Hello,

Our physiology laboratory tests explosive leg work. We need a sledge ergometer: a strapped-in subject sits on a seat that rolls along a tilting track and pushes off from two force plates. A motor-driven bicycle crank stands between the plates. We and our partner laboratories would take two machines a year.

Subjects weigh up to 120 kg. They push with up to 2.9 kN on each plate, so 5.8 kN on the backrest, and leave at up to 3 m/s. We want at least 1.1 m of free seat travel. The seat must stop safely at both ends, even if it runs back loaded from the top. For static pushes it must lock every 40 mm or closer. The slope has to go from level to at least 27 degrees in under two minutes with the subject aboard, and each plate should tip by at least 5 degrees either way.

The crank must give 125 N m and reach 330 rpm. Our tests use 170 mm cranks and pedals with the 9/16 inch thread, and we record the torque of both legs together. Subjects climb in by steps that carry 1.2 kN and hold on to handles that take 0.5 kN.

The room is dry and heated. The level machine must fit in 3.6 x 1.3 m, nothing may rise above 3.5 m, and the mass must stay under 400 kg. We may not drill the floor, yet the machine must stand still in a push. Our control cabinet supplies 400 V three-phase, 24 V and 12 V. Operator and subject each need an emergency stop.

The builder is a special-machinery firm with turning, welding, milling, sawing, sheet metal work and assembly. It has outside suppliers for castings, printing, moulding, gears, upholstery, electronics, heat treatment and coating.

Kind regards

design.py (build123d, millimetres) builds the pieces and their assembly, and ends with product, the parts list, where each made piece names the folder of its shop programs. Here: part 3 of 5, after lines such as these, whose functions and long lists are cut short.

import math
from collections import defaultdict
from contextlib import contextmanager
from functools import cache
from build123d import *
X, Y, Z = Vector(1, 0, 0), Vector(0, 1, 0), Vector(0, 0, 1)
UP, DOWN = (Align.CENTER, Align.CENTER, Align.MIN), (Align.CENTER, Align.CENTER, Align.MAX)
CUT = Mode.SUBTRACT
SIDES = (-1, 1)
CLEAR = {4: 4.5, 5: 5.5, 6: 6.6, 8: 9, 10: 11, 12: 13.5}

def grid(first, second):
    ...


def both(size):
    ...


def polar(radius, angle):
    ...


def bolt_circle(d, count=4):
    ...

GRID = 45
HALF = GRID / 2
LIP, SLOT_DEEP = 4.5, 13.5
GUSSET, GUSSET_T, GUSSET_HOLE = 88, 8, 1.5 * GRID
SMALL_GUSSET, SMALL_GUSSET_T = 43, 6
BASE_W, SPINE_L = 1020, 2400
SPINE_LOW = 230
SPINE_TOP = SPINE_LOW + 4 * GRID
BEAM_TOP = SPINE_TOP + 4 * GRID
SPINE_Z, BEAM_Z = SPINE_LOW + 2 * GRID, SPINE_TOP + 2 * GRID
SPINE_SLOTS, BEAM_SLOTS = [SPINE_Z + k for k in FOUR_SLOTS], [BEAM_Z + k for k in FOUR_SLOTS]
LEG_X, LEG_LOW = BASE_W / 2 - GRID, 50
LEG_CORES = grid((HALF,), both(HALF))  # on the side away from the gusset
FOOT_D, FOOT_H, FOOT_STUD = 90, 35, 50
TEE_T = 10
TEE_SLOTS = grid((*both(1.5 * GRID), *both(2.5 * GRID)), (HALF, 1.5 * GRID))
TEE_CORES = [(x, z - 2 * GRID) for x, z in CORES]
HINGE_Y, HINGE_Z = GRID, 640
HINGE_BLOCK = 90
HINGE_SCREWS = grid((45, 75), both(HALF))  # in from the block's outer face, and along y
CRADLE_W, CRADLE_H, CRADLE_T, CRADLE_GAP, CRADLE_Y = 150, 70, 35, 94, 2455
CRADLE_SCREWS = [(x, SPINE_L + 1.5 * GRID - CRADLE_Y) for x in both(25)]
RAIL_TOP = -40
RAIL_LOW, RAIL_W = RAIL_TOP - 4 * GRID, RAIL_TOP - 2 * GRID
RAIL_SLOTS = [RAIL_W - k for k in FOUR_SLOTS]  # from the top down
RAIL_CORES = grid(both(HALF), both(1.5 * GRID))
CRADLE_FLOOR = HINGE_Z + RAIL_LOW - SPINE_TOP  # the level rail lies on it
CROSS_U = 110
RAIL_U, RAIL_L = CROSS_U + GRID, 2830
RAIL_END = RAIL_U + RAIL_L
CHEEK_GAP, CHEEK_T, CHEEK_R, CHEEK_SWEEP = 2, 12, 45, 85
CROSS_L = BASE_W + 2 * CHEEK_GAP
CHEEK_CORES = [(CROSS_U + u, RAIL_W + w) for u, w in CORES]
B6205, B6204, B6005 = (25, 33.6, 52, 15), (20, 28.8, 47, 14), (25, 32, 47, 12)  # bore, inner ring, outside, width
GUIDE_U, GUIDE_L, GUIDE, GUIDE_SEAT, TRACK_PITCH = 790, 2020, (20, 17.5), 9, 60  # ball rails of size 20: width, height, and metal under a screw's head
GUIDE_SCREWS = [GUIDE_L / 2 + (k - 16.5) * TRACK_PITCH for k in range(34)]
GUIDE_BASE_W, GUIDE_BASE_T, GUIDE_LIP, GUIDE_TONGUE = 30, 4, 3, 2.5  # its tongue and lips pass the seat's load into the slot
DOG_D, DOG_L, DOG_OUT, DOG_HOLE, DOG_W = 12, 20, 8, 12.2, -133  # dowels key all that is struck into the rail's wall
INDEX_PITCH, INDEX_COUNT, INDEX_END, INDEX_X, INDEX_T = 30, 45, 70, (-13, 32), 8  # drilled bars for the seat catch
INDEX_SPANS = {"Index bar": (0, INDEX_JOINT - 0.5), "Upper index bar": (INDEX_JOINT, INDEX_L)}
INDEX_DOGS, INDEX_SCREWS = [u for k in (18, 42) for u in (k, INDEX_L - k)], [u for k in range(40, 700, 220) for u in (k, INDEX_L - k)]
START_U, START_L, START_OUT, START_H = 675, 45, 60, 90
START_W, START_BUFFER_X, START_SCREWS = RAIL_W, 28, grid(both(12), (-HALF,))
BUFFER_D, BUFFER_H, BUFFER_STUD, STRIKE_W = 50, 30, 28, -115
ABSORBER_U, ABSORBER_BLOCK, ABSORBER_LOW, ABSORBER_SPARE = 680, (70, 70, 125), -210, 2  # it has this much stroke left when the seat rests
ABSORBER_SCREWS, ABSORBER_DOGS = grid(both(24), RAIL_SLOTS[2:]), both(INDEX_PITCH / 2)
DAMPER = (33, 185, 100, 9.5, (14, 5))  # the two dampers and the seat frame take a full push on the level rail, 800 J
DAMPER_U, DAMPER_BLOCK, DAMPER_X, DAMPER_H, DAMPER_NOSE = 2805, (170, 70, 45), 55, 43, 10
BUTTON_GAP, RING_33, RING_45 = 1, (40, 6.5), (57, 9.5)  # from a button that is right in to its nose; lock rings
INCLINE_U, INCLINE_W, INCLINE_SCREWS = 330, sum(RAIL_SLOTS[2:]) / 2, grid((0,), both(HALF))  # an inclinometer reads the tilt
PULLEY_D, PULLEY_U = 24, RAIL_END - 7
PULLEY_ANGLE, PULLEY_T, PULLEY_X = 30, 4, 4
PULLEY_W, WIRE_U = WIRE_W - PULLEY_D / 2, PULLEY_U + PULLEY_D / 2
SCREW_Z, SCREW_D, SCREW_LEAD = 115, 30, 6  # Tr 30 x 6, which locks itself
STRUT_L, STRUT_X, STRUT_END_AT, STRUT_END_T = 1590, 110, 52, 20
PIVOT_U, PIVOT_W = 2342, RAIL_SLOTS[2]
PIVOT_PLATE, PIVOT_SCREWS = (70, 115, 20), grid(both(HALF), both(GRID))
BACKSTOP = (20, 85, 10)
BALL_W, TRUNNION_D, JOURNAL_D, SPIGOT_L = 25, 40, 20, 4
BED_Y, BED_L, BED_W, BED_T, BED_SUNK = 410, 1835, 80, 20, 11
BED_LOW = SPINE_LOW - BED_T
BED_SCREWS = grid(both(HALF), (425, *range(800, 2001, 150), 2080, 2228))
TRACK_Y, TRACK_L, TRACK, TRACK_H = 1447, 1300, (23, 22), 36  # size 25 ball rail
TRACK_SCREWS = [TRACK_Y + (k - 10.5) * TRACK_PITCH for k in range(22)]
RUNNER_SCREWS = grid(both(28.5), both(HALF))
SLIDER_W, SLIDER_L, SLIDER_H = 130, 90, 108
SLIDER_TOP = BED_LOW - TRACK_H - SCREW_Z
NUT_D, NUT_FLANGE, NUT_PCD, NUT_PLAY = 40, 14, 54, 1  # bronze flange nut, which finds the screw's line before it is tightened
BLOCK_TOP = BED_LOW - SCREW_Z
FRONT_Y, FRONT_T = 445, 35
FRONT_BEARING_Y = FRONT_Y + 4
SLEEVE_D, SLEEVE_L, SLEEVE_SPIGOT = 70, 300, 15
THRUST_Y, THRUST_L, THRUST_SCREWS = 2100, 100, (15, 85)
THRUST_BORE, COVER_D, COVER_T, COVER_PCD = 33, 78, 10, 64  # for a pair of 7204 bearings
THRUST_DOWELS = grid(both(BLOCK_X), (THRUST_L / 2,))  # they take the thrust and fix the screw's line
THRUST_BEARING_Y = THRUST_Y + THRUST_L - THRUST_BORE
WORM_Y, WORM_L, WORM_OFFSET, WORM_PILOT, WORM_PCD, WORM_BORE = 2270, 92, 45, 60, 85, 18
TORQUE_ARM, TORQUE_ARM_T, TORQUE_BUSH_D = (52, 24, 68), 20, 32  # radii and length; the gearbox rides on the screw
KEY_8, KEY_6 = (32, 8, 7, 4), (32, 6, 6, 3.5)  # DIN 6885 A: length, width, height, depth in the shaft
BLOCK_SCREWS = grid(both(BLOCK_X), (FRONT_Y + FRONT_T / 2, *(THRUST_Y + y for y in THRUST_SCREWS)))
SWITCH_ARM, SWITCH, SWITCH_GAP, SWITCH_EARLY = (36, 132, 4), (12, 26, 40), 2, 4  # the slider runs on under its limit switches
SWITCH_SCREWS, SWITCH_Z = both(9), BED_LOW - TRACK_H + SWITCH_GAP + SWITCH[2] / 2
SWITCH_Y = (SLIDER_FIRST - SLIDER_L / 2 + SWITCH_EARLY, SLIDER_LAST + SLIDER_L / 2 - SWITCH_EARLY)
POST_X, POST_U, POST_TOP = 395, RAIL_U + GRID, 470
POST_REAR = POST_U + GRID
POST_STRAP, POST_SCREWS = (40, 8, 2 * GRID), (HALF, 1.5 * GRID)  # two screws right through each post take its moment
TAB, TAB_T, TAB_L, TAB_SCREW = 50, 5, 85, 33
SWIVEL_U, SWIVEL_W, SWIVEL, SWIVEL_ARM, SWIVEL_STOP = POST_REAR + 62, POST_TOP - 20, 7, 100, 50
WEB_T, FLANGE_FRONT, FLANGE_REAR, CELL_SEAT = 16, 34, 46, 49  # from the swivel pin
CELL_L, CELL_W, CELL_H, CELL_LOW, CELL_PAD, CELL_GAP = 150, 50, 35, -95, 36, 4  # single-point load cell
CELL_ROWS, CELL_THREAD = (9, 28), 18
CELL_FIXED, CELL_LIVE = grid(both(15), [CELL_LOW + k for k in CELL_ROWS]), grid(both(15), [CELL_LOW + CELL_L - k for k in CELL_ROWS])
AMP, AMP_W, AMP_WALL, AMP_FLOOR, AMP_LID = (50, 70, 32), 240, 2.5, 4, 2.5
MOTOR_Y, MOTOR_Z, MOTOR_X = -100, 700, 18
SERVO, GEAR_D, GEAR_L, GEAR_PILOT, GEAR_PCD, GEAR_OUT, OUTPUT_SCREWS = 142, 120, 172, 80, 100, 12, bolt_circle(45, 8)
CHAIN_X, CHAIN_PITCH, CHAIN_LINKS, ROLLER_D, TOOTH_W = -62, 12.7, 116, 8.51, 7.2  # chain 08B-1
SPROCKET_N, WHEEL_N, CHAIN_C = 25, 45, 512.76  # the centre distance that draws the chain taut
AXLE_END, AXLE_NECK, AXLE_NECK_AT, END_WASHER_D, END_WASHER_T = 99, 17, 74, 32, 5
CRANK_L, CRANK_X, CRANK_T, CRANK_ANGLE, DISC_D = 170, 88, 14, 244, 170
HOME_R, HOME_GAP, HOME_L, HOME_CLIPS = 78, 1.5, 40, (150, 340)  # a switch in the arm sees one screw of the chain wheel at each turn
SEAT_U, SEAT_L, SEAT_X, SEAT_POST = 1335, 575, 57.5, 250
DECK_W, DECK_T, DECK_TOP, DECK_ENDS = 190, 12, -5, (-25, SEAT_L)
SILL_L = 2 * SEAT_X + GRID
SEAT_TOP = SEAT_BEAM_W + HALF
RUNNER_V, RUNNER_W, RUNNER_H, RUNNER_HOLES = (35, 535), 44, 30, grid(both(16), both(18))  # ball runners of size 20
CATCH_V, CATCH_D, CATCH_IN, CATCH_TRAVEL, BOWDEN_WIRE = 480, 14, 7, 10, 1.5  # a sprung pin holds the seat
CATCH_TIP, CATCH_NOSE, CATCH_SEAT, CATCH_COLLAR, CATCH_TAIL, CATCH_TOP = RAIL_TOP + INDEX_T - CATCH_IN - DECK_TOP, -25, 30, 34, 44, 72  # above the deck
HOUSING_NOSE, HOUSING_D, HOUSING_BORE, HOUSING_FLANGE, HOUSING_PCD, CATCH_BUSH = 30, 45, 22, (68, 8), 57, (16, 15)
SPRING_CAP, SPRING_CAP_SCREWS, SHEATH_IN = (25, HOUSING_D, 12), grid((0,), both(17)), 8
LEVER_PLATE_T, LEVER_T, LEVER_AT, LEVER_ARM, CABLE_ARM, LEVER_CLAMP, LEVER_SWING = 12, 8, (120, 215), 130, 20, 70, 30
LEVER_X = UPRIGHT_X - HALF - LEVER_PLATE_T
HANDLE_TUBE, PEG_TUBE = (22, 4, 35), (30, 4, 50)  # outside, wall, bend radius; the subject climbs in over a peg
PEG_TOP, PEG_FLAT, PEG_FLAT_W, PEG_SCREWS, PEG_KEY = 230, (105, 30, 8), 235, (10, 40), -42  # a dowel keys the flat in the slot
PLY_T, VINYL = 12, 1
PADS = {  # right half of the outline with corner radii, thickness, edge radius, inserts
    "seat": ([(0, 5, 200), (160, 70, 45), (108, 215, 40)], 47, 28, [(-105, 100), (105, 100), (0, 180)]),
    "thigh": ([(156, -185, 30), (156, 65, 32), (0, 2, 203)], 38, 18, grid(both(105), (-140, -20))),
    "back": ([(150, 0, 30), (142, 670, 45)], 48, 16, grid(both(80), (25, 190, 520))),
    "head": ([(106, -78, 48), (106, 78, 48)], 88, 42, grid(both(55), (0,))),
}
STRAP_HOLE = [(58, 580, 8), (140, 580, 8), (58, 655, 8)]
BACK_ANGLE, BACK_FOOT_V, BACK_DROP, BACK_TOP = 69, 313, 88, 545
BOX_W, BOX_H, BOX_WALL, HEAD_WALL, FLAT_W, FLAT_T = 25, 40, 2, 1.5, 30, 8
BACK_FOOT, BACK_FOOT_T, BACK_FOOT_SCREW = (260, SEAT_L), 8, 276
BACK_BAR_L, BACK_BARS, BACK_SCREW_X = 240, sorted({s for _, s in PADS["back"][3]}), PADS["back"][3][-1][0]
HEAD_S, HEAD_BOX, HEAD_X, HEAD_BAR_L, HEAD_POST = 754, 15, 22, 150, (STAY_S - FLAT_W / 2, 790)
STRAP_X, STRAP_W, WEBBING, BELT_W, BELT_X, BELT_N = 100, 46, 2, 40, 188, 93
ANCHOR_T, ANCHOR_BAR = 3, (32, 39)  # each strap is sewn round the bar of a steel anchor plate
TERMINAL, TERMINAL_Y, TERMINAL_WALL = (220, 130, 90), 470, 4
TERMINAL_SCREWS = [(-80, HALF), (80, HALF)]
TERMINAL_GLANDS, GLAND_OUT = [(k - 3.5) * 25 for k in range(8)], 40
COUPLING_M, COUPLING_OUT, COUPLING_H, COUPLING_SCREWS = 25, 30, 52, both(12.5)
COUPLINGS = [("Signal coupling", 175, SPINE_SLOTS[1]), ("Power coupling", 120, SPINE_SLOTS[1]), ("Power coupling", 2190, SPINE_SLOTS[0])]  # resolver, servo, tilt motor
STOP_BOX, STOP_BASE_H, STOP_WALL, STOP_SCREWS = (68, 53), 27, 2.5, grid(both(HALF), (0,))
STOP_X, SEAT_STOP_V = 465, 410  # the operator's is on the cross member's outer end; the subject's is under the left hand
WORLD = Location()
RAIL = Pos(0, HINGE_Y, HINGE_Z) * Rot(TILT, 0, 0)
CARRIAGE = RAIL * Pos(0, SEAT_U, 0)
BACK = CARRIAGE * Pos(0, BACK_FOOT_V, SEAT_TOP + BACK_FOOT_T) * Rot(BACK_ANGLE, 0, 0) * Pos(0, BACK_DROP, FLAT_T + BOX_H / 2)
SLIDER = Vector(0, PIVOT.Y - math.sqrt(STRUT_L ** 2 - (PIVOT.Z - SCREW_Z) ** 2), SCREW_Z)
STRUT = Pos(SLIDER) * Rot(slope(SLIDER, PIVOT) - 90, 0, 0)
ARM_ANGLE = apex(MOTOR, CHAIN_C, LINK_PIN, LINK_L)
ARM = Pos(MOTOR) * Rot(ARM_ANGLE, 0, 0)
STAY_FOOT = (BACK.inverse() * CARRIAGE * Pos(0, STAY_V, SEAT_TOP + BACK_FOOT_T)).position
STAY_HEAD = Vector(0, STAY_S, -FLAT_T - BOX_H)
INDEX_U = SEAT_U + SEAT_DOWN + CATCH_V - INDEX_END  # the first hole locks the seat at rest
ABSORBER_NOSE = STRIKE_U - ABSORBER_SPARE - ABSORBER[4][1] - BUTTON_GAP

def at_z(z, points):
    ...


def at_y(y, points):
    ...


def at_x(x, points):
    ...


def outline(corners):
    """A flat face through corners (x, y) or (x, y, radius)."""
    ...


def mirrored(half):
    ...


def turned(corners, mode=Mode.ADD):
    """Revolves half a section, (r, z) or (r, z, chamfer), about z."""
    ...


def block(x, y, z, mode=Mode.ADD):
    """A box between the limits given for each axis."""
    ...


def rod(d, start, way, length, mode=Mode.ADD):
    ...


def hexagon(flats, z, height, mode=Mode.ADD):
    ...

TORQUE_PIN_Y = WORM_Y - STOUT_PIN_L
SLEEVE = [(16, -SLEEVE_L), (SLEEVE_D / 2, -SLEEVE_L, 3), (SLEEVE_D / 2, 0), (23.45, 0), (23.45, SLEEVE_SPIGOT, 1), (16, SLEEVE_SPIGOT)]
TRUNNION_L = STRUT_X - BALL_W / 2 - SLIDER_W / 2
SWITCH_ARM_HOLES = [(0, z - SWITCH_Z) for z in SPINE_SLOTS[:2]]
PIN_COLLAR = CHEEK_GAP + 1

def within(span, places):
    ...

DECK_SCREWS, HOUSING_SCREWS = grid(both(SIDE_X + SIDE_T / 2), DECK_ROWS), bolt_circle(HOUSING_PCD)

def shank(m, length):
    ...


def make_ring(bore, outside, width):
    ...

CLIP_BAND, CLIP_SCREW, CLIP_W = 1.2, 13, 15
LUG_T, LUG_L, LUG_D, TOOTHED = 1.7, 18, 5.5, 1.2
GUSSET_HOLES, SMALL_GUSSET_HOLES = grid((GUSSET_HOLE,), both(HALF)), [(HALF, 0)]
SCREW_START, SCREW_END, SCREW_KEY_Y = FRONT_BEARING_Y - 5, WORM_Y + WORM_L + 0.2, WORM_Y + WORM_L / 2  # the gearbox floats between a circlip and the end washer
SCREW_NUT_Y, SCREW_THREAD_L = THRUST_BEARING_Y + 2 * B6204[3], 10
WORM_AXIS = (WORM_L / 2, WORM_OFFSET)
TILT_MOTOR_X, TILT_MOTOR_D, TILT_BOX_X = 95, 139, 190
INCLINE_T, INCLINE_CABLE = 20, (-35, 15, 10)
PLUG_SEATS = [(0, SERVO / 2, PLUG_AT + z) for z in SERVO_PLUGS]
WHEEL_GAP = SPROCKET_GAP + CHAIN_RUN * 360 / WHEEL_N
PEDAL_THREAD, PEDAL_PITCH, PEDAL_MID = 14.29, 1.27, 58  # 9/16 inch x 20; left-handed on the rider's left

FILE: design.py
def make_pedal():
    with BuildPart() as pedal:
        with BuildSketch(Plane.XZ):
            with Locations((0, PEDAL_MID)):
                RectangleRounded(76, 80, 12)
                RectangleRounded(68, 68, 8, mode=CUT)
        extrude(amount=11, both=True)
        rod(22, (0, 0, 8.1), Z, 90)
        rod(12.1, (0, 0, 0), Z, 100, CUT)
        rod(17, (0, 0, 85.9), Z, 20, CUT)
    return pedal.part


def make_pedal_strap():
    with BuildPart() as strap:  # it arches over the instep
        extrude(Plane.YZ * ribbon(mirrored([(37, 11), (37, 17, 6), (47, 46, 18), (0, 66, 60)]), WEBBING), 20, both=True)
    return strap.part


def make_load_cell():
    front, rear = CELL_SEAT, CELL_SEAT + CELL_H
    y, z = (front + rear - CELL_GAP) / 2, CELL_LOW + CELL_L / 2
    with BuildPart() as cell:
        block(both(CELL_W / 2), (front, rear - CELL_GAP), (CELL_LOW, CELL_LOW + CELL_L))
        block(both(CELL_W / 2), (front, rear), (CELL_LOW + CELL_L - CELL_PAD, CELL_LOW + CELL_L))
        with BuildSketch(Plane.YZ):
            with Locations((y, z - 19), (y, z + 19)):
                Circle(10)
            with Locations((y, z)):
                Rectangle(10, 38)
        extrude(amount=CELL_W, both=True, mode=CUT)
        for face, way, holes in ((front, Y, CELL_FIXED), (rear, -Y, CELL_LIVE)):
            for point in at_y(face, holes):
                rod(8, point, way, CELL_THREAD, CUT)
        rod(10, (0, front + 18, CELL_LOW), -Z, 8)
    return cell.part


SHOCK_WALL, SHOCK_PISTON = 10, (20, 8)


def make_shock_body(size):
    m, length, stroke, rod_d, _ = size
    guide, bore, floor = rod_d / 2 + 0.03, SHOCK_PISTON[0] / 2 + 0.03, SHOCK_WALL + SHOCK_PISTON[1] + stroke
    with BuildPart() as body:  # its nose is z = 0
        turned([(guide, 0), (m / 2, 0, 1), (m / 2, length, 1), (0, length), (0, floor), (bore, floor), (bore, SHOCK_WALL), (guide, SHOCK_WALL)])
    return body.part


def make_shock_rod(size):
    _, _, stroke, rod_d, (button, thick) = size
    neck, piston, end = -stroke - BUTTON_GAP, SHOCK_PISTON[0] / 2, SHOCK_WALL + SHOCK_PISTON[1]
    with BuildPart() as plunger:
        turned([(0, neck - thick), (button / 2, neck - thick, 1), (button / 2, neck), (rod_d / 2, neck), (rod_d / 2, SHOCK_WALL), (piston, SHOCK_WALL), (piston, end), (0, end)])
    return plunger.part


def make_damper_dial():
    with BuildPart() as dial:
        turned([(0, DAMPER[1]), (14.5, DAMPER[1]), (14.5, DAMPER[1] + 14, 2), (0, DAMPER[1] + 14)])
    return dial.part


SENSOR_SCREWS = grid(both(HALF), (-58,))


def make_wire_sensor():
    with BuildPart() as sensor:
        block(both(18), (-45, 10), (-55, 0))
        fillet(sensor.edges().filter_by(Axis.X).group_by(Axis.Z)[0], 14)
        block(both(32), (-68, -40), (-4, 0))
        for point in at_z(0, SENSOR_SCREWS):
            rod(CLEAR[8], point, -Z, 4, CUT)
        rod(7, (0, WIRE_U - RAIL_END, 0), Z, 4)
        rod(36, (18, -17, -32), X, 28)  # the tachometer
        rod(10, (38, -28, -32), -Y, 16)
    return sensor.part


def make_wire_pulley():
    r = PULLEY_D / 2
    with BuildPart() as pulley:
        turned([(4.05, -2.5), (r + 1, -2.5), (r + 1, -2), (r - 0.6, -0.5), (r - 0.6, 0.5), (r + 1, 2), (r + 1, 2.5), (4.05, 2.5)])
    return pulley.part


def make_pulley_ring():
    return make_ring(5.1, 8, 2 * PULLEY_X)


SPRING_WIRE, SPRING_D, SPRING_COILS, SPRING_FITTED = 1.6, 18, 7, CATCH_TOP - CATCH_COLLAR


def make_catch_spring():
    closed = SPRING_WIRE + 0.1
    pitch = (SPRING_FITTED - SPRING_WIRE - 2 * closed) / SPRING_COILS
    turns = [k / 12 for k in range(12 * (SPRING_COILS + 2) + 1)]
    points = [(*polar((SPRING_D - SPRING_WIRE) / 2, 360 * n), SPRING_WIRE / 2 + closed * n + (pitch - closed) * min(max(n - 1, 0), SPRING_COILS)) for n in turns]
    with BuildPart() as spring:
        with BuildLine() as coil:
            wire = Spline(*points)
        with BuildSketch(Plane(wire @ 0, z_dir=wire % 0)):
            Circle(SPRING_WIRE / 2)
        sweep(path=coil.line, is_frenet=True)
    return spring.part


def make_cable_end():
    with BuildPart() as end:
        turned([(0, 10), (3, 10, 0.5), (3, 0), (2.5, 0), *shank(5, 8)])
    return end.part


def ribbon(corners, thick):
    """The edge view of a strap through corners (x, y) or (x, y, radius)."""
    with BuildSketch() as strap:
        sides = []
        for side in SIDES:
            sides.append([])
            for k, (x, y, *radius) in enumerate(corners):
                ways = [(Vector(b[:2]) - Vector(a[:2])).normalized() for a, b in zip(corners[max(k - 1, 0):k + 1], corners[max(k - 1, 0) + 1:k + 2])]
                mean = (ways[0] + ways[-1]).normalized()
                p = Vector(x, y) + Z.cross(mean) * (side * thick / 2 / mean.dot(ways[0]))
                sides[-1].append((p.X, p.Y, *[r - side * math.copysign(thick / 2, ways[0].cross(ways[-1]).Z) for r in radius]))
        add(outline(sides[0] + sides[1][::-1]))
    return strap.sketch


BELT_S, BEHIND_BAR, ADJUSTER_S = BACK_BARS[0], -FLAT_T - ANCHOR_T / 2, 135
STRAP_N = BELT_N + WEBBING
ANCHORS = [((side * STRAP_X, s, -FLAT_T - ANCHOR_T), way, width) for side in SIDES for s, way, width in ((BELT_S, side * X, BELT_W), (BACK_BARS[2], Y, STRAP_W))]


def make_harness_anchor():
    near, far = ANCHOR_BAR
    half = STRAP_W / 2 + 6
    with BuildPart() as anchor:
        with BuildSketch():
            add(outline([(-10, -10, 8), (6, -10, 8), (near - 10, -half, 5), (far, -half, 4), (far, half, 4), (near - 10, half, 5), (6, 10, 8), (-10, 10, 8)]))
            Circle(4.25, mode=CUT)
            with Locations((near - 2.5, 0)):
                RectangleRounded(5, STRAP_W + 2, 0.8, mode=CUT)
        extrude(amount=ANCHOR_T)
    return anchor.part


def make_harness():
    over, front, (near, far) = STRAP_HOLE[0][1] + 2, PADS["back"][1] + 2, ANCHOR_BAR
    shoulder = [(BACK_BARS[2] + far, BEHIND_BAR), (over, BEHIND_BAR, 4), (over, front, 3), (420, front + 2, 200), (175, STRAP_N, 100), (-5, STRAP_N)]
    lap = [(STRAP_X + far, BEHIND_BAR), (155, BEHIND_BAR, 12), (BELT_X, 20, 12), (BELT_X, BELT_N, 50)]
    with BuildPart() as webbing:
        extrude(Plane.XZ.offset(-BELT_S) * ribbon(mirrored(lap), WEBBING), BELT_W / 2, both=True)
        for side in SIDES:
            extrude(Plane.YZ.offset(side * STRAP_X) * ribbon(shoulder, WEBBING), STRAP_W / 2, both=True)
            start, end = Vector(side * STRAP_X, 12, STRAP_N - 1), Vector(side * 176, -145, 135)
            with Locations(Plane(start, x_dir=(end - start).cross(Z), z_dir=end - start)):
                Box(STRAP_W, WEBBING, (end - start).length, align=UP)  # the loose end
        for point, way, width in ANCHORS:
            with Locations(Plane(point, way, Z)):  # the sewn eye
                block((near - WEBBING, far + WEBBING), both(width / 2), (-WEBBING, ANCHOR_T + WEBBING))
                block(ANCHOR_BAR, both(width / 2), (0, ANCHOR_T), CUT)
    return webbing.part


def make_belt_pad():
    thick = 6
    inset = (thick + WEBBING) / 2
    with BuildPart() as pad:
        extrude(Plane.XZ.offset(-BELT_S) * ribbon(mirrored([(BELT_X - inset, 32), (BELT_X - inset, BELT_N - inset, 50 - inset)]), thick), 44, both=True)
        add(make_harness(), mode=CUT)
    return pad.part


def make_buckle():
    with BuildPart() as buckle:
        Box(62, 44, 13, align=UP)
        fillet(buckle.edges().filter_by(Axis.Z), 6)
        chamfer(buckle.edges().group_by(Axis.Z)[-1], 2)
    return buckle.part


def make_buckle_tongue():
    with BuildPart() as tongue:
        with BuildSketch():
            RectangleRounded(34, 60, 6)
            Rectangle(16, 44, mode=CUT)
        extrude(amount=5)
    return tongue.part


def make_strap_adjuster():
    with BuildPart() as adjuster:
        with BuildSketch():
            RectangleRounded(STRAP_W + 10, 30, 4)
            with Locations(*grid((0,), both(6))):
                Rectangle(STRAP_W, 7, mode=CUT)
        extrude(amount=4)
    return adjuster.part


LID_SCREWS = grid(both(TERMINAL[0] / 2 - 7), both(TERMINAL[1] / 2 - 7))
STRIP_BOSS, STRIP_RAIL, CLAMP, EARTH_AT = 14, 1, (5.2, 48, 47.5), (0, HALF)  # terminals for 2.5 mm2 on a top-hat rail 35 x 7.5, EN 60715
SOCKET_AT, SOCKET_BACK, SOCKET_FLANGE = (0, 32), (81, 34, 12), 4  # housing size 16 B
STRIP_SCREWS, SOCKET_HOLES = grid(both(98), (0,)), grid(both(51.5), both(16))
SOCKET_SCREWS = [(SOCKET_AT[0] + x, SOCKET_AT[1] + y) for x, y in SOCKET_HOLES]


def make_terminal_box():
    l, w, h = TERMINAL
    t = TERMINAL_WALL
    with BuildPart() as box:
        with BuildSketch():
            RectangleRounded(l, w, 5)
        extrude(amount=h - t)
        block(both(l / 2 - t), both(w / 2 - t), (t, h), CUT)
        for point in at_z(0, LID_SCREWS):
            rod(10, point, Z, h - t)
            rod(4, Vector(point) + Z * (h - t), -Z, 15, CUT)
        for point in at_z(0, TERMINAL_SCREWS):
            rod(CLEAR[8], point, Z, t, CUT)
        for point in at_z(STRIP_BOSS, STRIP_SCREWS):
            rod(10, point, -Z, STRIP_BOSS)
            rod(4, point, -Z, 9, CUT)
        rod(CLEAR[5], (*EARTH_AT, 0), Z, t, CUT)
        for x in TERMINAL_GLANDS:
            rod(16, (x, -w / 2, GLAND_OUT), Y, t, CUT)
    return box.part


def make_terminal_strip():
    pitch, length, high = CLAMP
    with BuildPart() as strip:
        block(both(104), both(17.5), (STRIP_BOSS, STRIP_BOSS + 7.5))
        block(both(104), both(12.5), (STRIP_BOSS + STRIP_RAIL, STRIP_BOSS + 7.5), CUT)
        with Locations((0, 0, STRIP_BOSS + 7.5)):
            with GridLocations(pitch, 0, 35, 1):
                Box(pitch - 0.3, length, high - 7.5, align=UP)
        for point in at_z(STRIP_BOSS, STRIP_SCREWS):
            rod(CLEAR[4], point, Z, STRIP_RAIL, CUT)
    return strip.part


def make_terminal_lid():
    l, w, _ = TERMINAL
    with BuildPart() as lid:
        with BuildSketch():
            RectangleRounded(l, w, 5)
            with Locations(*LID_SCREWS):
                Circle(CLEAR[4] / 2, mode=CUT)
            with Locations(SOCKET_AT):
                Rectangle(SOCKET_BACK[0] + 1, SOCKET_BACK[1] + 1, mode=CUT)
            with Locations(*SOCKET_SCREWS):
                Circle(2, mode=CUT)
        extrude(amount=TERMINAL_WALL)
    return lid.part


def make_cabinet_socket():
    with BuildPart() as socket:
        with BuildSketch():
            RectangleRounded(93, 43, 5)
        extrude(amount=26)
        with BuildSketch():
            RectangleRounded(113, 43, 3)
            with Locations(*SOCKET_HOLES):
                Circle(CLEAR[4] / 2, mode=CUT)
        extrude(amount=SOCKET_FLANGE)
        block(both(42), both(17), (12, 26), CUT)
        Box(*SOCKET_BACK, align=DOWN)
        with Locations((0, 0, 12)):
            with GridLocations(6.5, 6.5, 10, 4):
                Cylinder(1.25, 10, align=UP)
    return socket.part


def make_coupling():
    with BuildPart() as coupling:  # the cabinet's lead is screwed on from below
        turned([(0, -10), (9.5, -10), (9.5, -25), (11.5, -25, 0.5), (11.5, -7), (COUPLING_M / 2, -7), (COUPLING_M / 2, 0), (13, 0), (13, 38), (11, 40), (11, COUPLING_H, 2), (0, COUPLING_H)])
        hexagon(27, 0, 5)
    return coupling.part


STOP_CORNERS, STOP_GLAND, STOP_GRIP = grid(both(27.5), both(27.5)), (0, -STOP_BOX[0] / 2, STOP_BASE_H / 2 + 1), 6


def stop_shell(low, high, hollow):
    with BuildSketch(Plane.XY.offset(low), mode=Mode.PRIVATE) as plan:
        RectangleRounded(STOP_BOX[0], STOP_BOX[0], 5)
    extrude(plan.sketch, high - low)
    block(*[both(STOP_BOX[0] / 2 - STOP_WALL)] * 2, hollow, CUT)
    for point in at_z(low, STOP_CORNERS):
        block(*[(c - 5, c + 5) for c in point[:2]], hollow)


def make_stop_base(wired):
    with BuildPart() as box:
        stop_shell(0, STOP_BASE_H, (STOP_WALL, STOP_BASE_H))
        for point in at_z(STOP_BASE_H, STOP_CORNERS):
            rod(4, point, -Z, 14, CUT)
        for point in at_z(0, STOP_SCREWS):
            rod(CLEAR[4], point, Z, STOP_WALL, CUT)
        if wired:
            rod(16, STOP_GLAND, Y, STOP_WALL, CUT)
    return box.part


def make_stop_lid():
    high = STOP_BOX[1]
    with BuildPart() as lid:
        stop_shell(STOP_BASE_H, high, (STOP_BASE_H, high - STOP_WALL))
        rod(22.2, (0, 0, high), -Z, STOP_WALL, CUT)
        with Locations(*at_z(high, STOP_CORNERS)):
            CounterBoreHole(CLEAR[4] / 2, 3.8, high - STOP_BASE_H - STOP_GRIP)
    return lid.part


def make_stop_collar():
    with BuildPart() as collar:
        turned([(0, 11), (14.75, 11, 1), (14.75, 0), (11, 0), (11, -13), (0, -13)])
    return collar.part


def make_stop_head():
    with BuildPart() as head:
        turned([(0, 39), (20, 39, 7), (20, 20, 1), (9, 20), (9, 11), (0, 11)])
    return head.part


def make_stop_contacts():
    with BuildPart() as contacts:
        Cylinder(14.5, 15, align=DOWN)
        block(both(10), both(19), (-43, -15))
        Cylinder(11, 11, align=DOWN, mode=CUT)
    return contacts.part


# ======== Where every copy stands, in the order of assembly

PLACES, BODIES = defaultdict(list), defaultdict(list, frame=[])
JOINS, ORDER = [], []
STEPS = [ORDER]


def listing(vector):
    return [round(c, 4) for c in vector]


@contextmanager
def group(name):
    """What is put within is built aside, and goes in as one."""
    STEPS.append([])
    yield ["@" + name]
    ORDER.append({"group": name, "steps": STEPS.pop()})

class Site:
    """A frame of sizes on one body."""

    def __init__(self, frame, body):
        self.frame, self.body = frame, body

    def at(self, point, z=Z, x=None, body=None):
        x = x or (Y if abs(z.X) > 0.999 else X - z * z.X)
        return Site(self.frame * Plane(point, x, z).location, body or self.body)

    def point(self, *point):
        return listing((self.frame * Pos(*point)).position)

    def way(self, way):
        return listing((self.frame * Pos(way)).position - self.frame.position)

    def add(self, name, point=(0, 0, 0), z=Z, x=None, body=None):
        """One copy, with its origin at the point and its z and x along those given."""
        PLACES[name].append(self.at(point, z, x).frame)
        copy = f"{name}-{len(PLACES[name])}"
        BODIES[body or self.body].append(copy)
        return [copy]

    def put(self, copies, way=None, travel=None, **how):
        STEPS[-1].append({"put": copies, **({"from": self.way(way), "travel": travel} if way else {}), **how})
        return copies

    def fit(self, name, point=(0, 0, 0), z=Z, x=None, way=None, travel=60, body=None):
        """Adds a copy and puts it, from along its z unless another way is given."""
        return self.put(self.add(name, point, z, x, body), way or z, travel)

    def profile(self, name, start, z, length, x=None):
        """A profile, with the slot nuts that are slid into it before anything closes its ends."""
        nuts = []
        copy = self.add(name, start, z, x)
        with group(copy[0].lower().replace("-", " ") + " with nuts") as loaded:
            self.put(copy)
            self.put(nuts, z, length + 30)
        return {"copy": copy, "group": loaded, "nuts": nuts, "axis": Vector(self.way(z))}

    def screws(self, name, way, points, slot=None, grip=0, washer=None, **how):
        """Screws that go in along a way from these points; into slot nuts if a profile lies behind the grip."""
        thread, length = name.split()[-1].split("x")
        if washer:
            self.put([self.add(washer[0], p, -way)[0] for p in points], -way, 15)
        heads = [Vector(p) - way * (washer[1] if washer else 0) for p in points]
        screws = self.put([self.add(name, p, -way)[0] for p in heads], -way, float(length) + 4, **how)
        for p in points if slot else ():
            nut = Site(WORLD, self.body)
            slot["nuts"] += nut.add(f"Slot nut {thread}", self.point(Vector(p) + way * (grip + LIP)), -Vector(self.way(way)), slot["axis"])
        return screws

    def gusset(self, corner, first, on_first, second, on_second, small=False):
        """A gusset whose legs lie along first and second, on those two profiles."""
        name, wall, holes, screw = ("Small gusset", SMALL_GUSSET_T, SMALL_GUSSET_HOLES, "Screw M8x16") if small else ("Gusset", GUSSET_T, GUSSET_HOLES, "Screw M8x20")
        here = self.at(corner, second, first)
        here.fit(name, way=(X + Z).normalized(), travel=30)
        here.screws(screw, -Z, at_z(wall, holes), on_first, wall)
        here.screws(screw, -X, [(wall, across, along) for along, across in holes], on_second, wall)

    def core_screws(self, profile, way, points):
        """Screws that stand out along a way from these points of a profile's face; their heads are slid in with its nuts."""
        profile["nuts"] += [self.add("Core screw", Vector(p) - way * LIP, -way)[0] for p in points]

    def covers(self, profile, out, points):
        """Short covers that keep a cable in its slot."""
        world = Site(WORLD, self.body)
        join("snap", profile["copy"], self.put([world.add("Slot cover", self.point(p), Vector(self.way(out)), profile["axis"])[0] for p in points], out, 15))

    def earth(self, profile, grip=0):
        """A lug of its own, on a washer whose teeth cut through the coat."""
        self.fit("Toothed washer", travel=10)
        self.fit("Earth lug", (0, 0, TOOTHED), travel=10)
        self.screws("Screw M5x16" if grip else "Screw M5x12", -Z, [(0, 0, TOOTHED + LUG_T)], profile, grip + TOOTHED + LUG_T)

    def bearing(self, size, point, z, shaft, housing, inner_body, outer_body, way=None, travel=40):
        inner, outer = self.add(f"Inner ring {size}", point, z, body=inner_body), self.add(f"Outer ring {size}", point, z, body=outer_body)
        JOINS.extend([[inner[0], shaft, "press"], [outer[0], housing, "press"]])
        return self.put(inner + outer, way or z, travel)


def join(kind, first, *others):
    JOINS.extend([first[0], copy, kind] for other in others for copy in other)


END_WASHER, PLAIN_WASHER, WASHER_8, WASHER_12 = ("End washer", END_WASHER_T), ("Washer M8", 1.6), ("Thick washer M8", 4), ("Thick washer M12", 6)
SIDE_NAMES = {-1: "right", 1: "left"}  # as the subject sits
base, rail, car, back, arm = Site(WORLD, "frame"), Site(RAIL, "rail"), Site(CARRIAGE, "carriage"), Site(BACK, "carriage"), Site(ARM, "guard")
slider = Site(Pos(SLIDER), "slider")
screw_line = base.at((0, 0, SCREW_Z))
motor = base.at((MOTOR_X, MOTOR_Y, MOTOR_Z), X)
axle = arm.at((0, CHAIN_C, 0), X, Vector(0, *polar(1, WHEEL_GAP + 360 / WHEEL_N * round((CRANK_ANGLE - ARM_ANGLE - WHEEL_GAP) * WHEEL_N / 360))), "crank")
terminal = base.at((GRID, TERMINAL_Y, SPINE_Z), X)
lever = car.at((LEVER_X, *LEVER_AT), X)
catch = car.at((0, CATCH_V, DECK_TOP))
pegs = {side: car.at((side * ((SILL_L + PEG_TUBE[0]) / 2 + PEG_FLAT[2]), HALF, PEG_TOP)) for side in SIDES}
absorber = rail.at((GRID + ABSORBER_BLOCK[0] / 2, ABSORBER_NOSE, STRIKE_W), -Y)
dampers = {side: rail.at((side * DAMPER_X, DAMPER_U - DAMPER_NOSE, RAIL_TOP + DAMPER_H), Y) for side in SIDES}
inclinometer = rail.at((GRID, INCLINE_U, INCLINE_W), X)
stop_station = rail.at((STOP_X, CROSS_U, RAIL_TOP), x=-Y)
couplings = [base.at((GRID + COUPLING_OUT, y, z - TAB_SCREW + TAB_T)) for _, y, z in COUPLINGS]
sensor = rail.at((0, RAIL_END, RAIL_LOW))
plates = {side: rail.at((side * POST_X, SWIVEL_U, SWIVEL_W), body=f"{SIDE_NAMES[side]} plate") for side in SIDES}
amplifiers = {side: rail.at((side * POST_X, POST_REAR, AMP_W), Y, -X) for side in SIDES}
earths = [terminal.at((*EARTH_AT, TERMINAL_WALL), x=-X), base.at((GRID, 270, SPINE_SLOTS[3]), X, -Y), rail.at((80, CROSS_U + HALF, RAIL_LOW), -Z)]
SERVO_CABLES = [(d, MOTOR_X + GEAR_L + z) for d, (*_, z) in zip((7, 10), PLUG_SEATS)]  # resolver; power and brake
LANES = [112 + 10 * k for k in range(6)]  # of the signal cables on their way to the glands
BEAM_CABLES, HOME_FACE = SERVO_CABLES + [(4, LANES[0])], CHAIN_X + TOOTH_W / 2 + 6 + HOME_GAP


def build_base():
    spine = base.profile("Spine", (0, 0, SPINE_Z), Y, SPINE_L)
    front = base.profile("Base beam", (-BASE_W / 2, GRID, BEAM_Z), X, BASE_W)
    rear = base.profile("Base beam", (-BASE_W / 2, SPINE_L + GRID, SPINE_Z), X, BASE_W)
    base.put(spine["group"])
    base.put(front["group"], Z, 50)
    base.put(rear["group"], Y, 50)
    tee = base.at((0, 0, SPINE_TOP), -Y)
    tee.fit("Tee plate")
    tee.screws("Screw M12x35", -Z, at_z(TEE_T, TEE_CORES))
    tee.screws("Screw M8x20", -Z, at_z(TEE_T, TEE_SLOTS), front, TEE_T)
    for side in SIDES:
        base.gusset((side * GRID, GRID, SPINE_TOP), side * X, front, -Z, spine)
        for z in both(GRID):
            base.gusset((side * GRID, SPINE_L, SPINE_Z + z), side * X, rear, -Y, spine)
        for name, beam, y, top in (("Front leg", front, GRID, SPINE_TOP), ("Rear leg", rear, SPINE_L + GRID, SPINE_LOW)):
            post = base.profile(name, (side * LEG_X, y, LEG_LOW), Z, top - LEG_LOW, side * X)
            base.core_screws(beam, -Z, [(side * (LEG_X + x), y + dy, top) for x, dy in LEG_CORES])
            foot = base.at((side * LEG_X, y, FOOT_H))
            with group(f"{SIDE_NAMES[side]} {name.lower()}") as standing:
                foot.put(foot.add("Foot stud") + foot.add("Foot pad") + foot.add("Foot sole"))
                foot.fit("Thin nut M16", (0, 0, LEG_LOW - FOOT_H - 8))
                foot.put(post["group"], Z, 60)
            base.put(standing, -Z, 40)
            base.gusset((side * (LEG_X - GRID), y, top), -side * X, beam, -Z, post)
        house = base.at((side * BASE_W / 2, HINGE_Y, BEAM_TOP), x=-side * X)
        house.fit("Hinge block")
        house.screws("Screw M8x90", -Z, at_z(HINGE_BLOCK - 10, HINGE_SCREWS), front, HINGE_BLOCK - 10)
    base.fit("Cradle", (0, CRADLE_Y + CRADLE_T, SPINE_TOP), -Y, way=Z)
    base.screws("Sunk screw M8x20", -Z, [(x, CRADLE_Y + y, SPINE_TOP + CRADLE_FLOOR) for x, y in CRADLE_SCREWS], rear, CRADLE_FLOOR)
    for (d, x), z in grid(BEAM_CABLES, BEAM_SLOTS[::3]):
        clip = base.at((x, 2 * GRID, z), Y)
        clip.fit(f"Cable clip {d}", travel=20)
        clip.screws("Screw M4x12", -Z, [(CLIP_SCREW, 0, 2 * CLIP_BAND)], front, 2 * CLIP_BAND)
    base.covers(spine, X, at_x(GRID, grid((800, 1350, 1900), SPINE_SLOTS[2:3])))
    earths[1].earth(spine)
    return spine, front


def build_tilt_drive(spine):
    line, turning = screw_line, "tilt screw"
    worm = line.at((0, WORM_Y, 0))
    with group("gearmotor") as gearmotor:
        worm.put(worm.add("Worm gearbox") + worm.add("Worm wheel shaft", z=Y, body=turning) + worm.add("Tilt motor", (TILT_MOTOR_X, *WORM_AXIS), X)
                 + worm.add("Tilt motor box", (TILT_BOX_X, WORM_AXIS[0], WORM_AXIS[1] + TILT_MOTOR_D / 2)))
        stay = line.at((0, WORM_Y - TORQUE_ARM_T, 0), Y, Z)
        lever_arm = stay.fit("Torque arm", way=-Z)
        stay.screws("Screw M8x30", Z, at_z(0, bolt_circle(WORM_PCD)))
        bush = stay.fit("Torque bush", (TORQUE_ARM[2], 0, 0), way=-Z, travel=30)
    with group("screw line") as screw:
        line.put(line.add("Lead screw", (0, SCREW_START, 0), Y, body=turning) + slider.add("Screw nut", (0, -SLIDER_L / 2, 0), Y))
        slider.fit("Slider", way=Y, travel=700)
        slider.screws("Screw M6x20", Y, at_y(-SLIDER_L / 2 - NUT_FLANGE + 6.5, bolt_circle(NUT_PCD)))
        house = line.fit("Thrust block", (0, THRUST_Y, 0), way=Y, travel=300)
        pin = line.fit("Dowel 16x90", (0, TORQUE_PIN_Y, TORQUE_ARM[2]), Y, travel=30)
        join("press", house, pin, *[line.fit("Dowel 10x30", (x, THRUST_Y + y, BLOCK_TOP - 15), travel=20) for x, y in THRUST_DOWELS])
        join("press", bush, lever_arm, pin)
        for k in (0, 1):
            line.bearing(7204, (0, THRUST_BEARING_Y + k * B6204[3], 0), Y, "Lead screw-1", house[0], turning, "frame", travel=220)
        line.fit("Shaft nut", (0, SCREW_NUT_Y, 0), Y, travel=180, body=turning)
        line.fit("Thrust cover", (0, THRUST_Y + THRUST_L + COVER_T, 0), -Y, way=Y, travel=180)
        line.screws("Screw M6x20", -Y, at_y(THRUST_Y + THRUST_L + COVER_T, bolt_circle(COVER_PCD)))
        line.fit("Circlip 18", (0, WORM_Y, 0), -Y, way=Y, travel=100, body=turning)
        line.fit("Key 6", (WORM_BORE / 2 - KEY_6[3], SCREW_KEY_Y, 0), X, travel=20, body=turning)
        line.put(gearmotor, Y, 130)
        line.at((0, 0, 0), body=turning).screws("Locking screw M8x25", -Y, [(0, SCREW_END, 0)], washer=END_WASHER)
        line.fit("Stop sleeve", (0, FRONT_Y + FRONT_T, 0), -Y, travel=360)
        house = line.fit("Front block", (0, FRONT_Y, 0), way=-Y)
        line.screws("Set screw M6x16", Z, [(0, FRONT_Y + FRONT_T - SLEEVE_SPIGOT / 2, -SLEEVE[3][0] - 16)])
        line.bearing(6204, (0, FRONT_BEARING_Y, 0), Y, "Lead screw-1", house[0], turning, "frame", way=-Y)
        line.fit("Circlip 20", (0, FRONT_BEARING_Y, 0), -Y, travel=20, body=turning)
    with group("tilt drive") as drive:
        base.put(base.add("Drive bed", (0, BED_Y, BED_LOW)))
        base.put(base.add("Ball rail", (0, TRACK_Y, BED_LOW), -Z) + slider.add("Ball runner", (0, 0, BED_LOW - SCREW_Z), -Z), -Z, 50)
        covered = [y for y in TRACK_SCREWS if abs(y - SLIDER.Y) < TRACK_PITCH]
        base.screws("Screw M6x30", Z, [(0, y, BED_LOW - 13) for y in TRACK_SCREWS if y not in covered])
        base.screws("Screw M6x30", Z, [(0, y, BED_LOW - 13) for y in covered], aside={"Ball runner-1": [0, -3 * TRACK_PITCH, 0]})
        base.put(screw, -Z, 80)
        base.screws("Screw M10x30", -Z, at_z(SPINE_LOW - BED_SUNK, BLOCK_SCREWS))
        slider.screws("Screw M8x120", Z, at_z(SLIDER_TOP - SLIDER_H, RUNNER_SCREWS))
    base.put(drive, -Z, 50)
    for side in SIDES:
        base.screws("Sunk screw M8x30", Z, [(x, y, BED_LOW) for x, y in BED_SCREWS if x * side > 0], spine, BED_T)
    for y in SWITCH_Y:
        here, t = base.at((GRID, y, SWITCH_Z), X), SWITCH_ARM[2]
        here.fit("Switch arm")
        here.screws("Screw M8x16", -Z, at_z(t, SWITCH_ARM_HOLES), spine, t)
        here.fit("Limit switch", (0, 0, t))
        here.screws("Screw M4x16", -Z, at_z(t + SWITCH[0], grid(SWITCH_SCREWS, (0,))))


def build_terminal_box(spine):
    box, (_, w, h), t = terminal, TERMINAL, TERMINAL_WALL
    box.fit("Terminal box", travel=80)
    box.screws("Screw M8x16", -Z, at_z(t, TERMINAL_SCREWS), spine, t)
    earths[0].earth(spine, t)
    box.fit("Terminal strip", travel=80)
    box.screws("Screw M4x8", -Z, at_z(STRIP_BOSS + STRIP_RAIL, STRIP_SCREWS))
    box.put([box.add("Gland M16", (x, -w / 2, GLAND_OUT), -Y)[0] for x in TERMINAL_GLANDS], -Y, 15)
    with group("terminal lid") as lid:
        box.put(box.add("Terminal lid", (0, 0, h - t)))
        box.fit("Cabinet socket", (*SOCKET_AT, h), travel=30)
        box.screws("Screw M4x8", -Z, at_z(h + SOCKET_FLANGE, SOCKET_SCREWS))
    box.put(lid, Z, 60)
    box.screws("Screw M4x16", -Z, at_z(h, LID_SCREWS))
    for (name, y, z), coupling in zip(COUPLINGS, couplings):
        angle = base.at((GRID, y, z - TAB_SCREW), -Y)
        angle.fit("Coupling angle", way=X)
        angle.screws("Screw M5x16", -X, at_x(TAB_T, grid((TAB_SCREW,), COUPLING_SCREWS)), spine, TAB_T)
        coupling.fit(name, travel=30)


def build_stop(site, name, profile, wired):
    high = STOP_BOX[1]
    site.fit(f"{name} base")
    site.screws("Screw M4x12", -Z, at_z(STOP_WALL, STOP_SCREWS), profile, STOP_WALL)
    lid = site.add(f"{name} lid") + site.add(f"{name} collar", (0, 0, high)) + site.add(f"{name} head", (0, 0, high))
    if wired:
        site.fit("Gland M16", STOP_GLAND, -Y, travel=15)
        lid += site.add(f"{name} contacts", (0, 0, high - STOP_WALL))
    site.put(lid, Z, 40)
    site.screws("Screw M4x16", -Z, at_z(STOP_BASE_H + STOP_GRIP, STOP_CORNERS))


def build_guide(side, beam):
    rail.fit("Guide base", (side * GRID, GUIDE_U, RAIL_SLOTS[0]), Y, side * X, way=side * X, travel=20)
    guide = rail.at((side * (GRID + GUIDE_BASE_T), GUIDE_U, RAIL_SLOTS[0]), side * X, -side * Z)
    places = [SEAT_U + v - GUIDE_U for v in RUNNER_V]
    runners = [guide.add("Guide runner", (0, u, 0), body="carriage")[0] for u in places]
    guide.put(guide.add("Guide rail", (0, GUIDE_L / 2, 0)) + runners, Z, 20)
    covered = [u for u in GUIDE_SCREWS if min(abs(u - place) for place in places) < TRACK_PITCH]
    for row, how in (([u for u in GUIDE_SCREWS if u not in covered], {}), (covered, {"aside": {runner: guide.way(Y * 3 * TRACK_PITCH) for runner in runners}})):
        guide.screws("Screw M5x25", -Z, at_z(GUIDE_SEAT, grid((0,), row)), beam, GUIDE_SEAT + GUIDE_BASE_T, **how)


def build_lower_stops(beam):
    start = rail.at((-GRID, START_U + START_L / 2, START_W), x=-X)
    with group("start block") as pinned:
        join("press", start.put(start.add("Start block")), start.fit("Dowel 12x20", (-DOG_OUT, 0, DOG_W - START_W), X, way=-X, travel=20))
    start.put(pinned, X, 30)
    start.screws("Screw M8x70", -X, at_x(START_OUT, START_SCREWS), beam, START_OUT)
    buffer = start.at((START_BUFFER_X, -START_L / 2, STRIKE_W - START_W), -Y)
    buffer.put(buffer.add("Buffer plate") + buffer.add("Buffer rubber"), Z, 35)
    stop, (out, length, _) = rail.at((GRID, ABSORBER_U, 0)), ABSORBER_BLOCK
    near = ABSORBER_NOSE - ABSORBER_U - length / 2
    with group("absorber") as pinned:
        join("press", stop.put(stop.add("Absorber block")), *[stop.fit("Dowel 12x20", (-DOG_OUT, u, DOG_W), X, way=-X, travel=20) for u in ABSORBER_DOGS])
        absorber.put(absorber.add("Absorber body") + absorber.add("Absorber rod", body="absorber"), Z, 220)
        absorber.fit("Lock ring M45", (0, 0, near), -Z, travel=150)
        absorber.fit("Lock ring M45", (0, 0, near + length), travel=100)
    stop.put(pinned, X, 30)
    stop.screws("Screw M8x80", -X, at_x(out, ABSORBER_SCREWS), beam, out)


def build_rail():
    beam = rail.profile("Rail", (0, RAIL_U, RAIL_W), Y, RAIL_L)
    cross = rail.profile("Cross member", (-CROSS_L / 2, CROSS_U, RAIL_W), X, CROSS_L)
    posts = {side: rail.profile("Plate post", (side * POST_X, POST_U, RAIL_LOW), Z, POST_TOP - RAIL_LOW) for side in SIDES}
    index = rail.at((0, INDEX_U, RAIL_TOP))
    bars = []
    for name, span in INDEX_SPANS.items():
        with group(name.lower()) as pinned:
            join("press", index.put(index.add(name)), *[index.fit("Dowel 12x20", (0, u, INDEX_T - 0.5), -Z, travel=20) for u in within(span, INDEX_DOGS)])
        bars.append(pinned)
    with group("rail") as built:
        rail.put(beam["group"])
        for pinned in bars:
            index.put(pinned, Z, 30)
        index.screws("Sunk screw M5x20", -Z, at_z(INDEX_T, grid((HALF,), INDEX_SCREWS)), beam, INDEX_T)
        for side in SIDES:
            build_guide(side, beam)
        rail.core_screws(cross, Y, [(x, RAIL_U, RAIL_W + w) for x, w in RAIL_CORES])
        rail.put(cross["group"], -Y, 50)
        earths[2].earth(cross)
        for side in SIDES:
            for w in both(GRID):
                rail.gusset((side * GRID, RAIL_U, RAIL_W + w), side * X, cross, Y, beam)
            rail.put(posts[side]["group"], Y, 50)
            strap = rail.at((side * POST_X, POST_REAR, RAIL_LOW))
            strap.fit("Post strap", way=Y)
            strap.screws("Screw M8x110", -Y, at_y(POST_STRAP[1], grid((0,), POST_SCREWS)), cross, POST_STRAP[1] + 2 * GRID)
            for face, w in grid(SIDES, (RAIL_SLOTS[0], RAIL_SLOTS[3])):
                rail.gusset((side * POST_X + face * HALF, RAIL_U, w), face * X, cross, Y, posts[side], small=True)
            pivot = rail.at((side * GRID, PIVOT_U, PIVOT_W), side * X)
            pivot.fit("Pivot plate")
            pivot.screws("Screw M8x30", -Z, at_z(PIVOT_PLATE[2], PIVOT_SCREWS), beam, PIVOT_PLATE[2])
            stop = rail.at((side * GRID, PIVOT_U + (PIVOT_PLATE[0] + BACKSTOP[0]) / 2, PIVOT_W - HALF), side * X)
            stop.fit("Pivot backstop")
            stop.screws("Screw M8x20", -Z, at_z(BACKSTOP[2], grid((0,), both(HALF))), beam, BACKSTOP[2])
    rail.put(built, Z, 300)
    build_lower_stops(beam)
    inclinometer.fit("Inclinometer")
    inclinometer.screws("Screw M5x30", -Z, at_z(INCLINE_T, INCLINE_SCREWS), beam, INCLINE_T)
    clip = rail.at((LANES[5], RAIL_U, RAIL_SLOTS[3]), Y)
    clip.fit("Cable clip 4", travel=20)
    clip.screws("Screw M4x12", -Z, [(CLIP_SCREW, 0, 2 * CLIP_BAND)], cross, 2 * CLIP_BAND)
    build_stop(stop_station, "Stop", cross, wired=True)
    rail.covers(cross, Z, [(260, CROSS_U + HALF, RAIL_TOP)])
    rail.covers(beam, -Z, [(HALF, u, RAIL_LOW) for u in range(400, 2701, 460)])
    rail.covers(cross, -Z, at_z(RAIL_LOW, [(-250, CROSS_U - HALF), (0, CROSS_U - HALF), (260, CROSS_U + HALF)]))
    for side in SIDES:
        rail.covers(posts[side], -side * X, [(side * (POST_X - HALF), POST_U + HALF, -100)])
        hinge = rail.at((side * CROSS_L / 2, 0, 0), side * X)
        hinge.bearing(6205, (0, 0, -PIN_COLLAR - B6205[3]), Z, f"Hinge pin-{(side + 3) // 2}", f"Hinge block-{(side + 3) // 2}", "rail", "frame")
        hinge.fit("Hinge pin")
        rail.fit("Hinge cheek", (side * CROSS_L / 2 + min(side, 0) * CHEEK_T, 0, 0), X, way=side * X)
        rail.screws("Screw M12x40", -side * X, at_x(side * (CROSS_L / 2 + CHEEK_T), CHEEK_CORES))
        hinge.screws("Screw M12x30", -Z, [(0, 0, CHEEK_T)], washer=WASHER_12)
    return beam, posts


def build_struts():
    for side in SIDES:
        strut = Site(STRUT * Pos(side * STRUT_X, 0, 0), f"{SIDE_NAMES[side]} strut")
        ends = [strut.at((0, 0, 0)), strut.at((0, 0, STRUT_L), -Z)]
        with group(strut.body) as built:
            strut.put(strut.add("Strut", (0, 0, STRUT_END_AT + STRUT_END_T)))
            for end, pinned_to in zip(ends, ("slider", "rail")):
                with group(f"{strut.body} eye on the {pinned_to}") as eye:
                    end.put(end.add("Rod end", z=-Z, x=Y) + end.add("Rod end ball", z=-Z, x=Y, body=pinned_to))
                    end.fit("Thin nut M20", (0, 0, STRUT_END_AT - 10))
                end.fit("Strut end", (0, 0, STRUT_END_AT), way=-Z)
                end.screws("Screw M12x30", Z, at_z(STRUT_END_AT + 12.5, grid((0,), both(HALF))))
                end.put(eye, -Z, 40)
        pins = [slider.at((side * SLIDER_W / 2, 0, 0), side * X), rail.at((side * SLIDER_W / 2, PIVOT_U, PIVOT_W), side * X)]
        for pin in pins:
            pin.fit("Trunnion")
        strut.put(built, side * X, 60)
        for pin in pins:
            pin.screws("Screw M12x80", -Z, [(0, 0, TRUNNION_L + BALL_W)], washer=WASHER_12)


def build_pad(site, pad):
    """Plywood with threaded inserts, foam glued on it, and a cover drawn over both."""
    name = pad.capitalize()
    with group(f"{pad} pad") as built:
        board = site.put(site.add(f"{name} board"))
        site.put([site.add("Wood insert", p)[0] for p in at_z(PLY_T, PADS[pad][3])], Z, 20)
        foam = site.fit(f"{name} foam")
        cover = site.fit(f"{name} cover", travel=90)
    join("glue", board, foam, cover)  # the cover's hem is also turned under and stapled
    return built


def build_back_frame():
    with group("back frame") as built:  # MIG fillet welds, powder coated as one
        feet, uprights = [], []
        for side in SIDES:
            feet += car.add("Back foot", (side * SEAT_X, BACK_FOOT[0], SEAT_TOP))
        car.put(feet)
        for side, foot in zip(SIDES, feet):
            upright = back.fit("Back upright", (side * SEAT_X, -BACK_DROP, -FLAT_T - BOX_H / 2), Y, X)
            stay = back.fit("Back stay", STAY_FOOT + X * side * SEAT_X, (STAY_HEAD - STAY_FOOT).normalized(), X, way=side * X)
            join("weld", [foot], upright, stay)
            join("weld", upright, stay)
            uprights += upright
        bars = back.put([back.add("Back bar", (0, s, 0))[0] for s in BACK_BARS], Z, 30)
        head_posts = back.put([back.add("Head post", (x, HEAD_POST[0], -FLAT_T - HEAD_BOX / 2), Y)[0] for x in both(HEAD_X)], -Z, 40)
        head_bar = back.fit("Head bar", (0, HEAD_S, 0))
        for upright in uprights:
            join("weld", [upright], bars)
        for post in head_posts:
            join("weld", [post], bars[1:], head_bar)
        for side, upright in zip(SIDES, uprights):
            join("press", [upright], back.fit("Box plug", (side * SEAT_X, BACK_TOP, -FLAT_T - BOX_H / 2), Y, travel=20))
        for x, post in zip(both(HEAD_X), head_posts):
            join("press", [post], *[back.fit("Small box plug", (x, s, -FLAT_T - HEAD_BOX / 2), end * Y, travel=20) for end, s in zip(SIDES, HEAD_POST)])
    return built


def build_catch():
    with group("catch housing") as bushed:
        join("press", catch.put(catch.add("Catch housing")), catch.fit("Catch bush", (0, 0, CATCH_NOSE), way=-Z, travel=20), catch.fit("Catch bush", (0, 0, CATCH_SEAT - CATCH_BUSH[1])))
    catch.put(bushed, Z, 40)
    catch.screws("Screw M6x20", -Z, at_z(HOUSING_FLANGE[1], HOUSING_SCREWS))
    with group("catch") as pin:
        catch.put(catch.add("Catch pin", body="catch"))
        catch.fit("Cable end", (0, 0, CATCH_TAIL), travel=20, body="catch")
    catch.put(pin, Z, 115)
    catch.fit("Catch spring", (0, 0, CATCH_COLLAR), travel=45)
    catch.fit("Spring cap", (0, 0, CATCH_TOP), travel=15)
    catch.screws("Screw M4x20", -Z, at_z(CATCH_TOP + SPRING_CAP[2], SPRING_CAP_SCREWS))
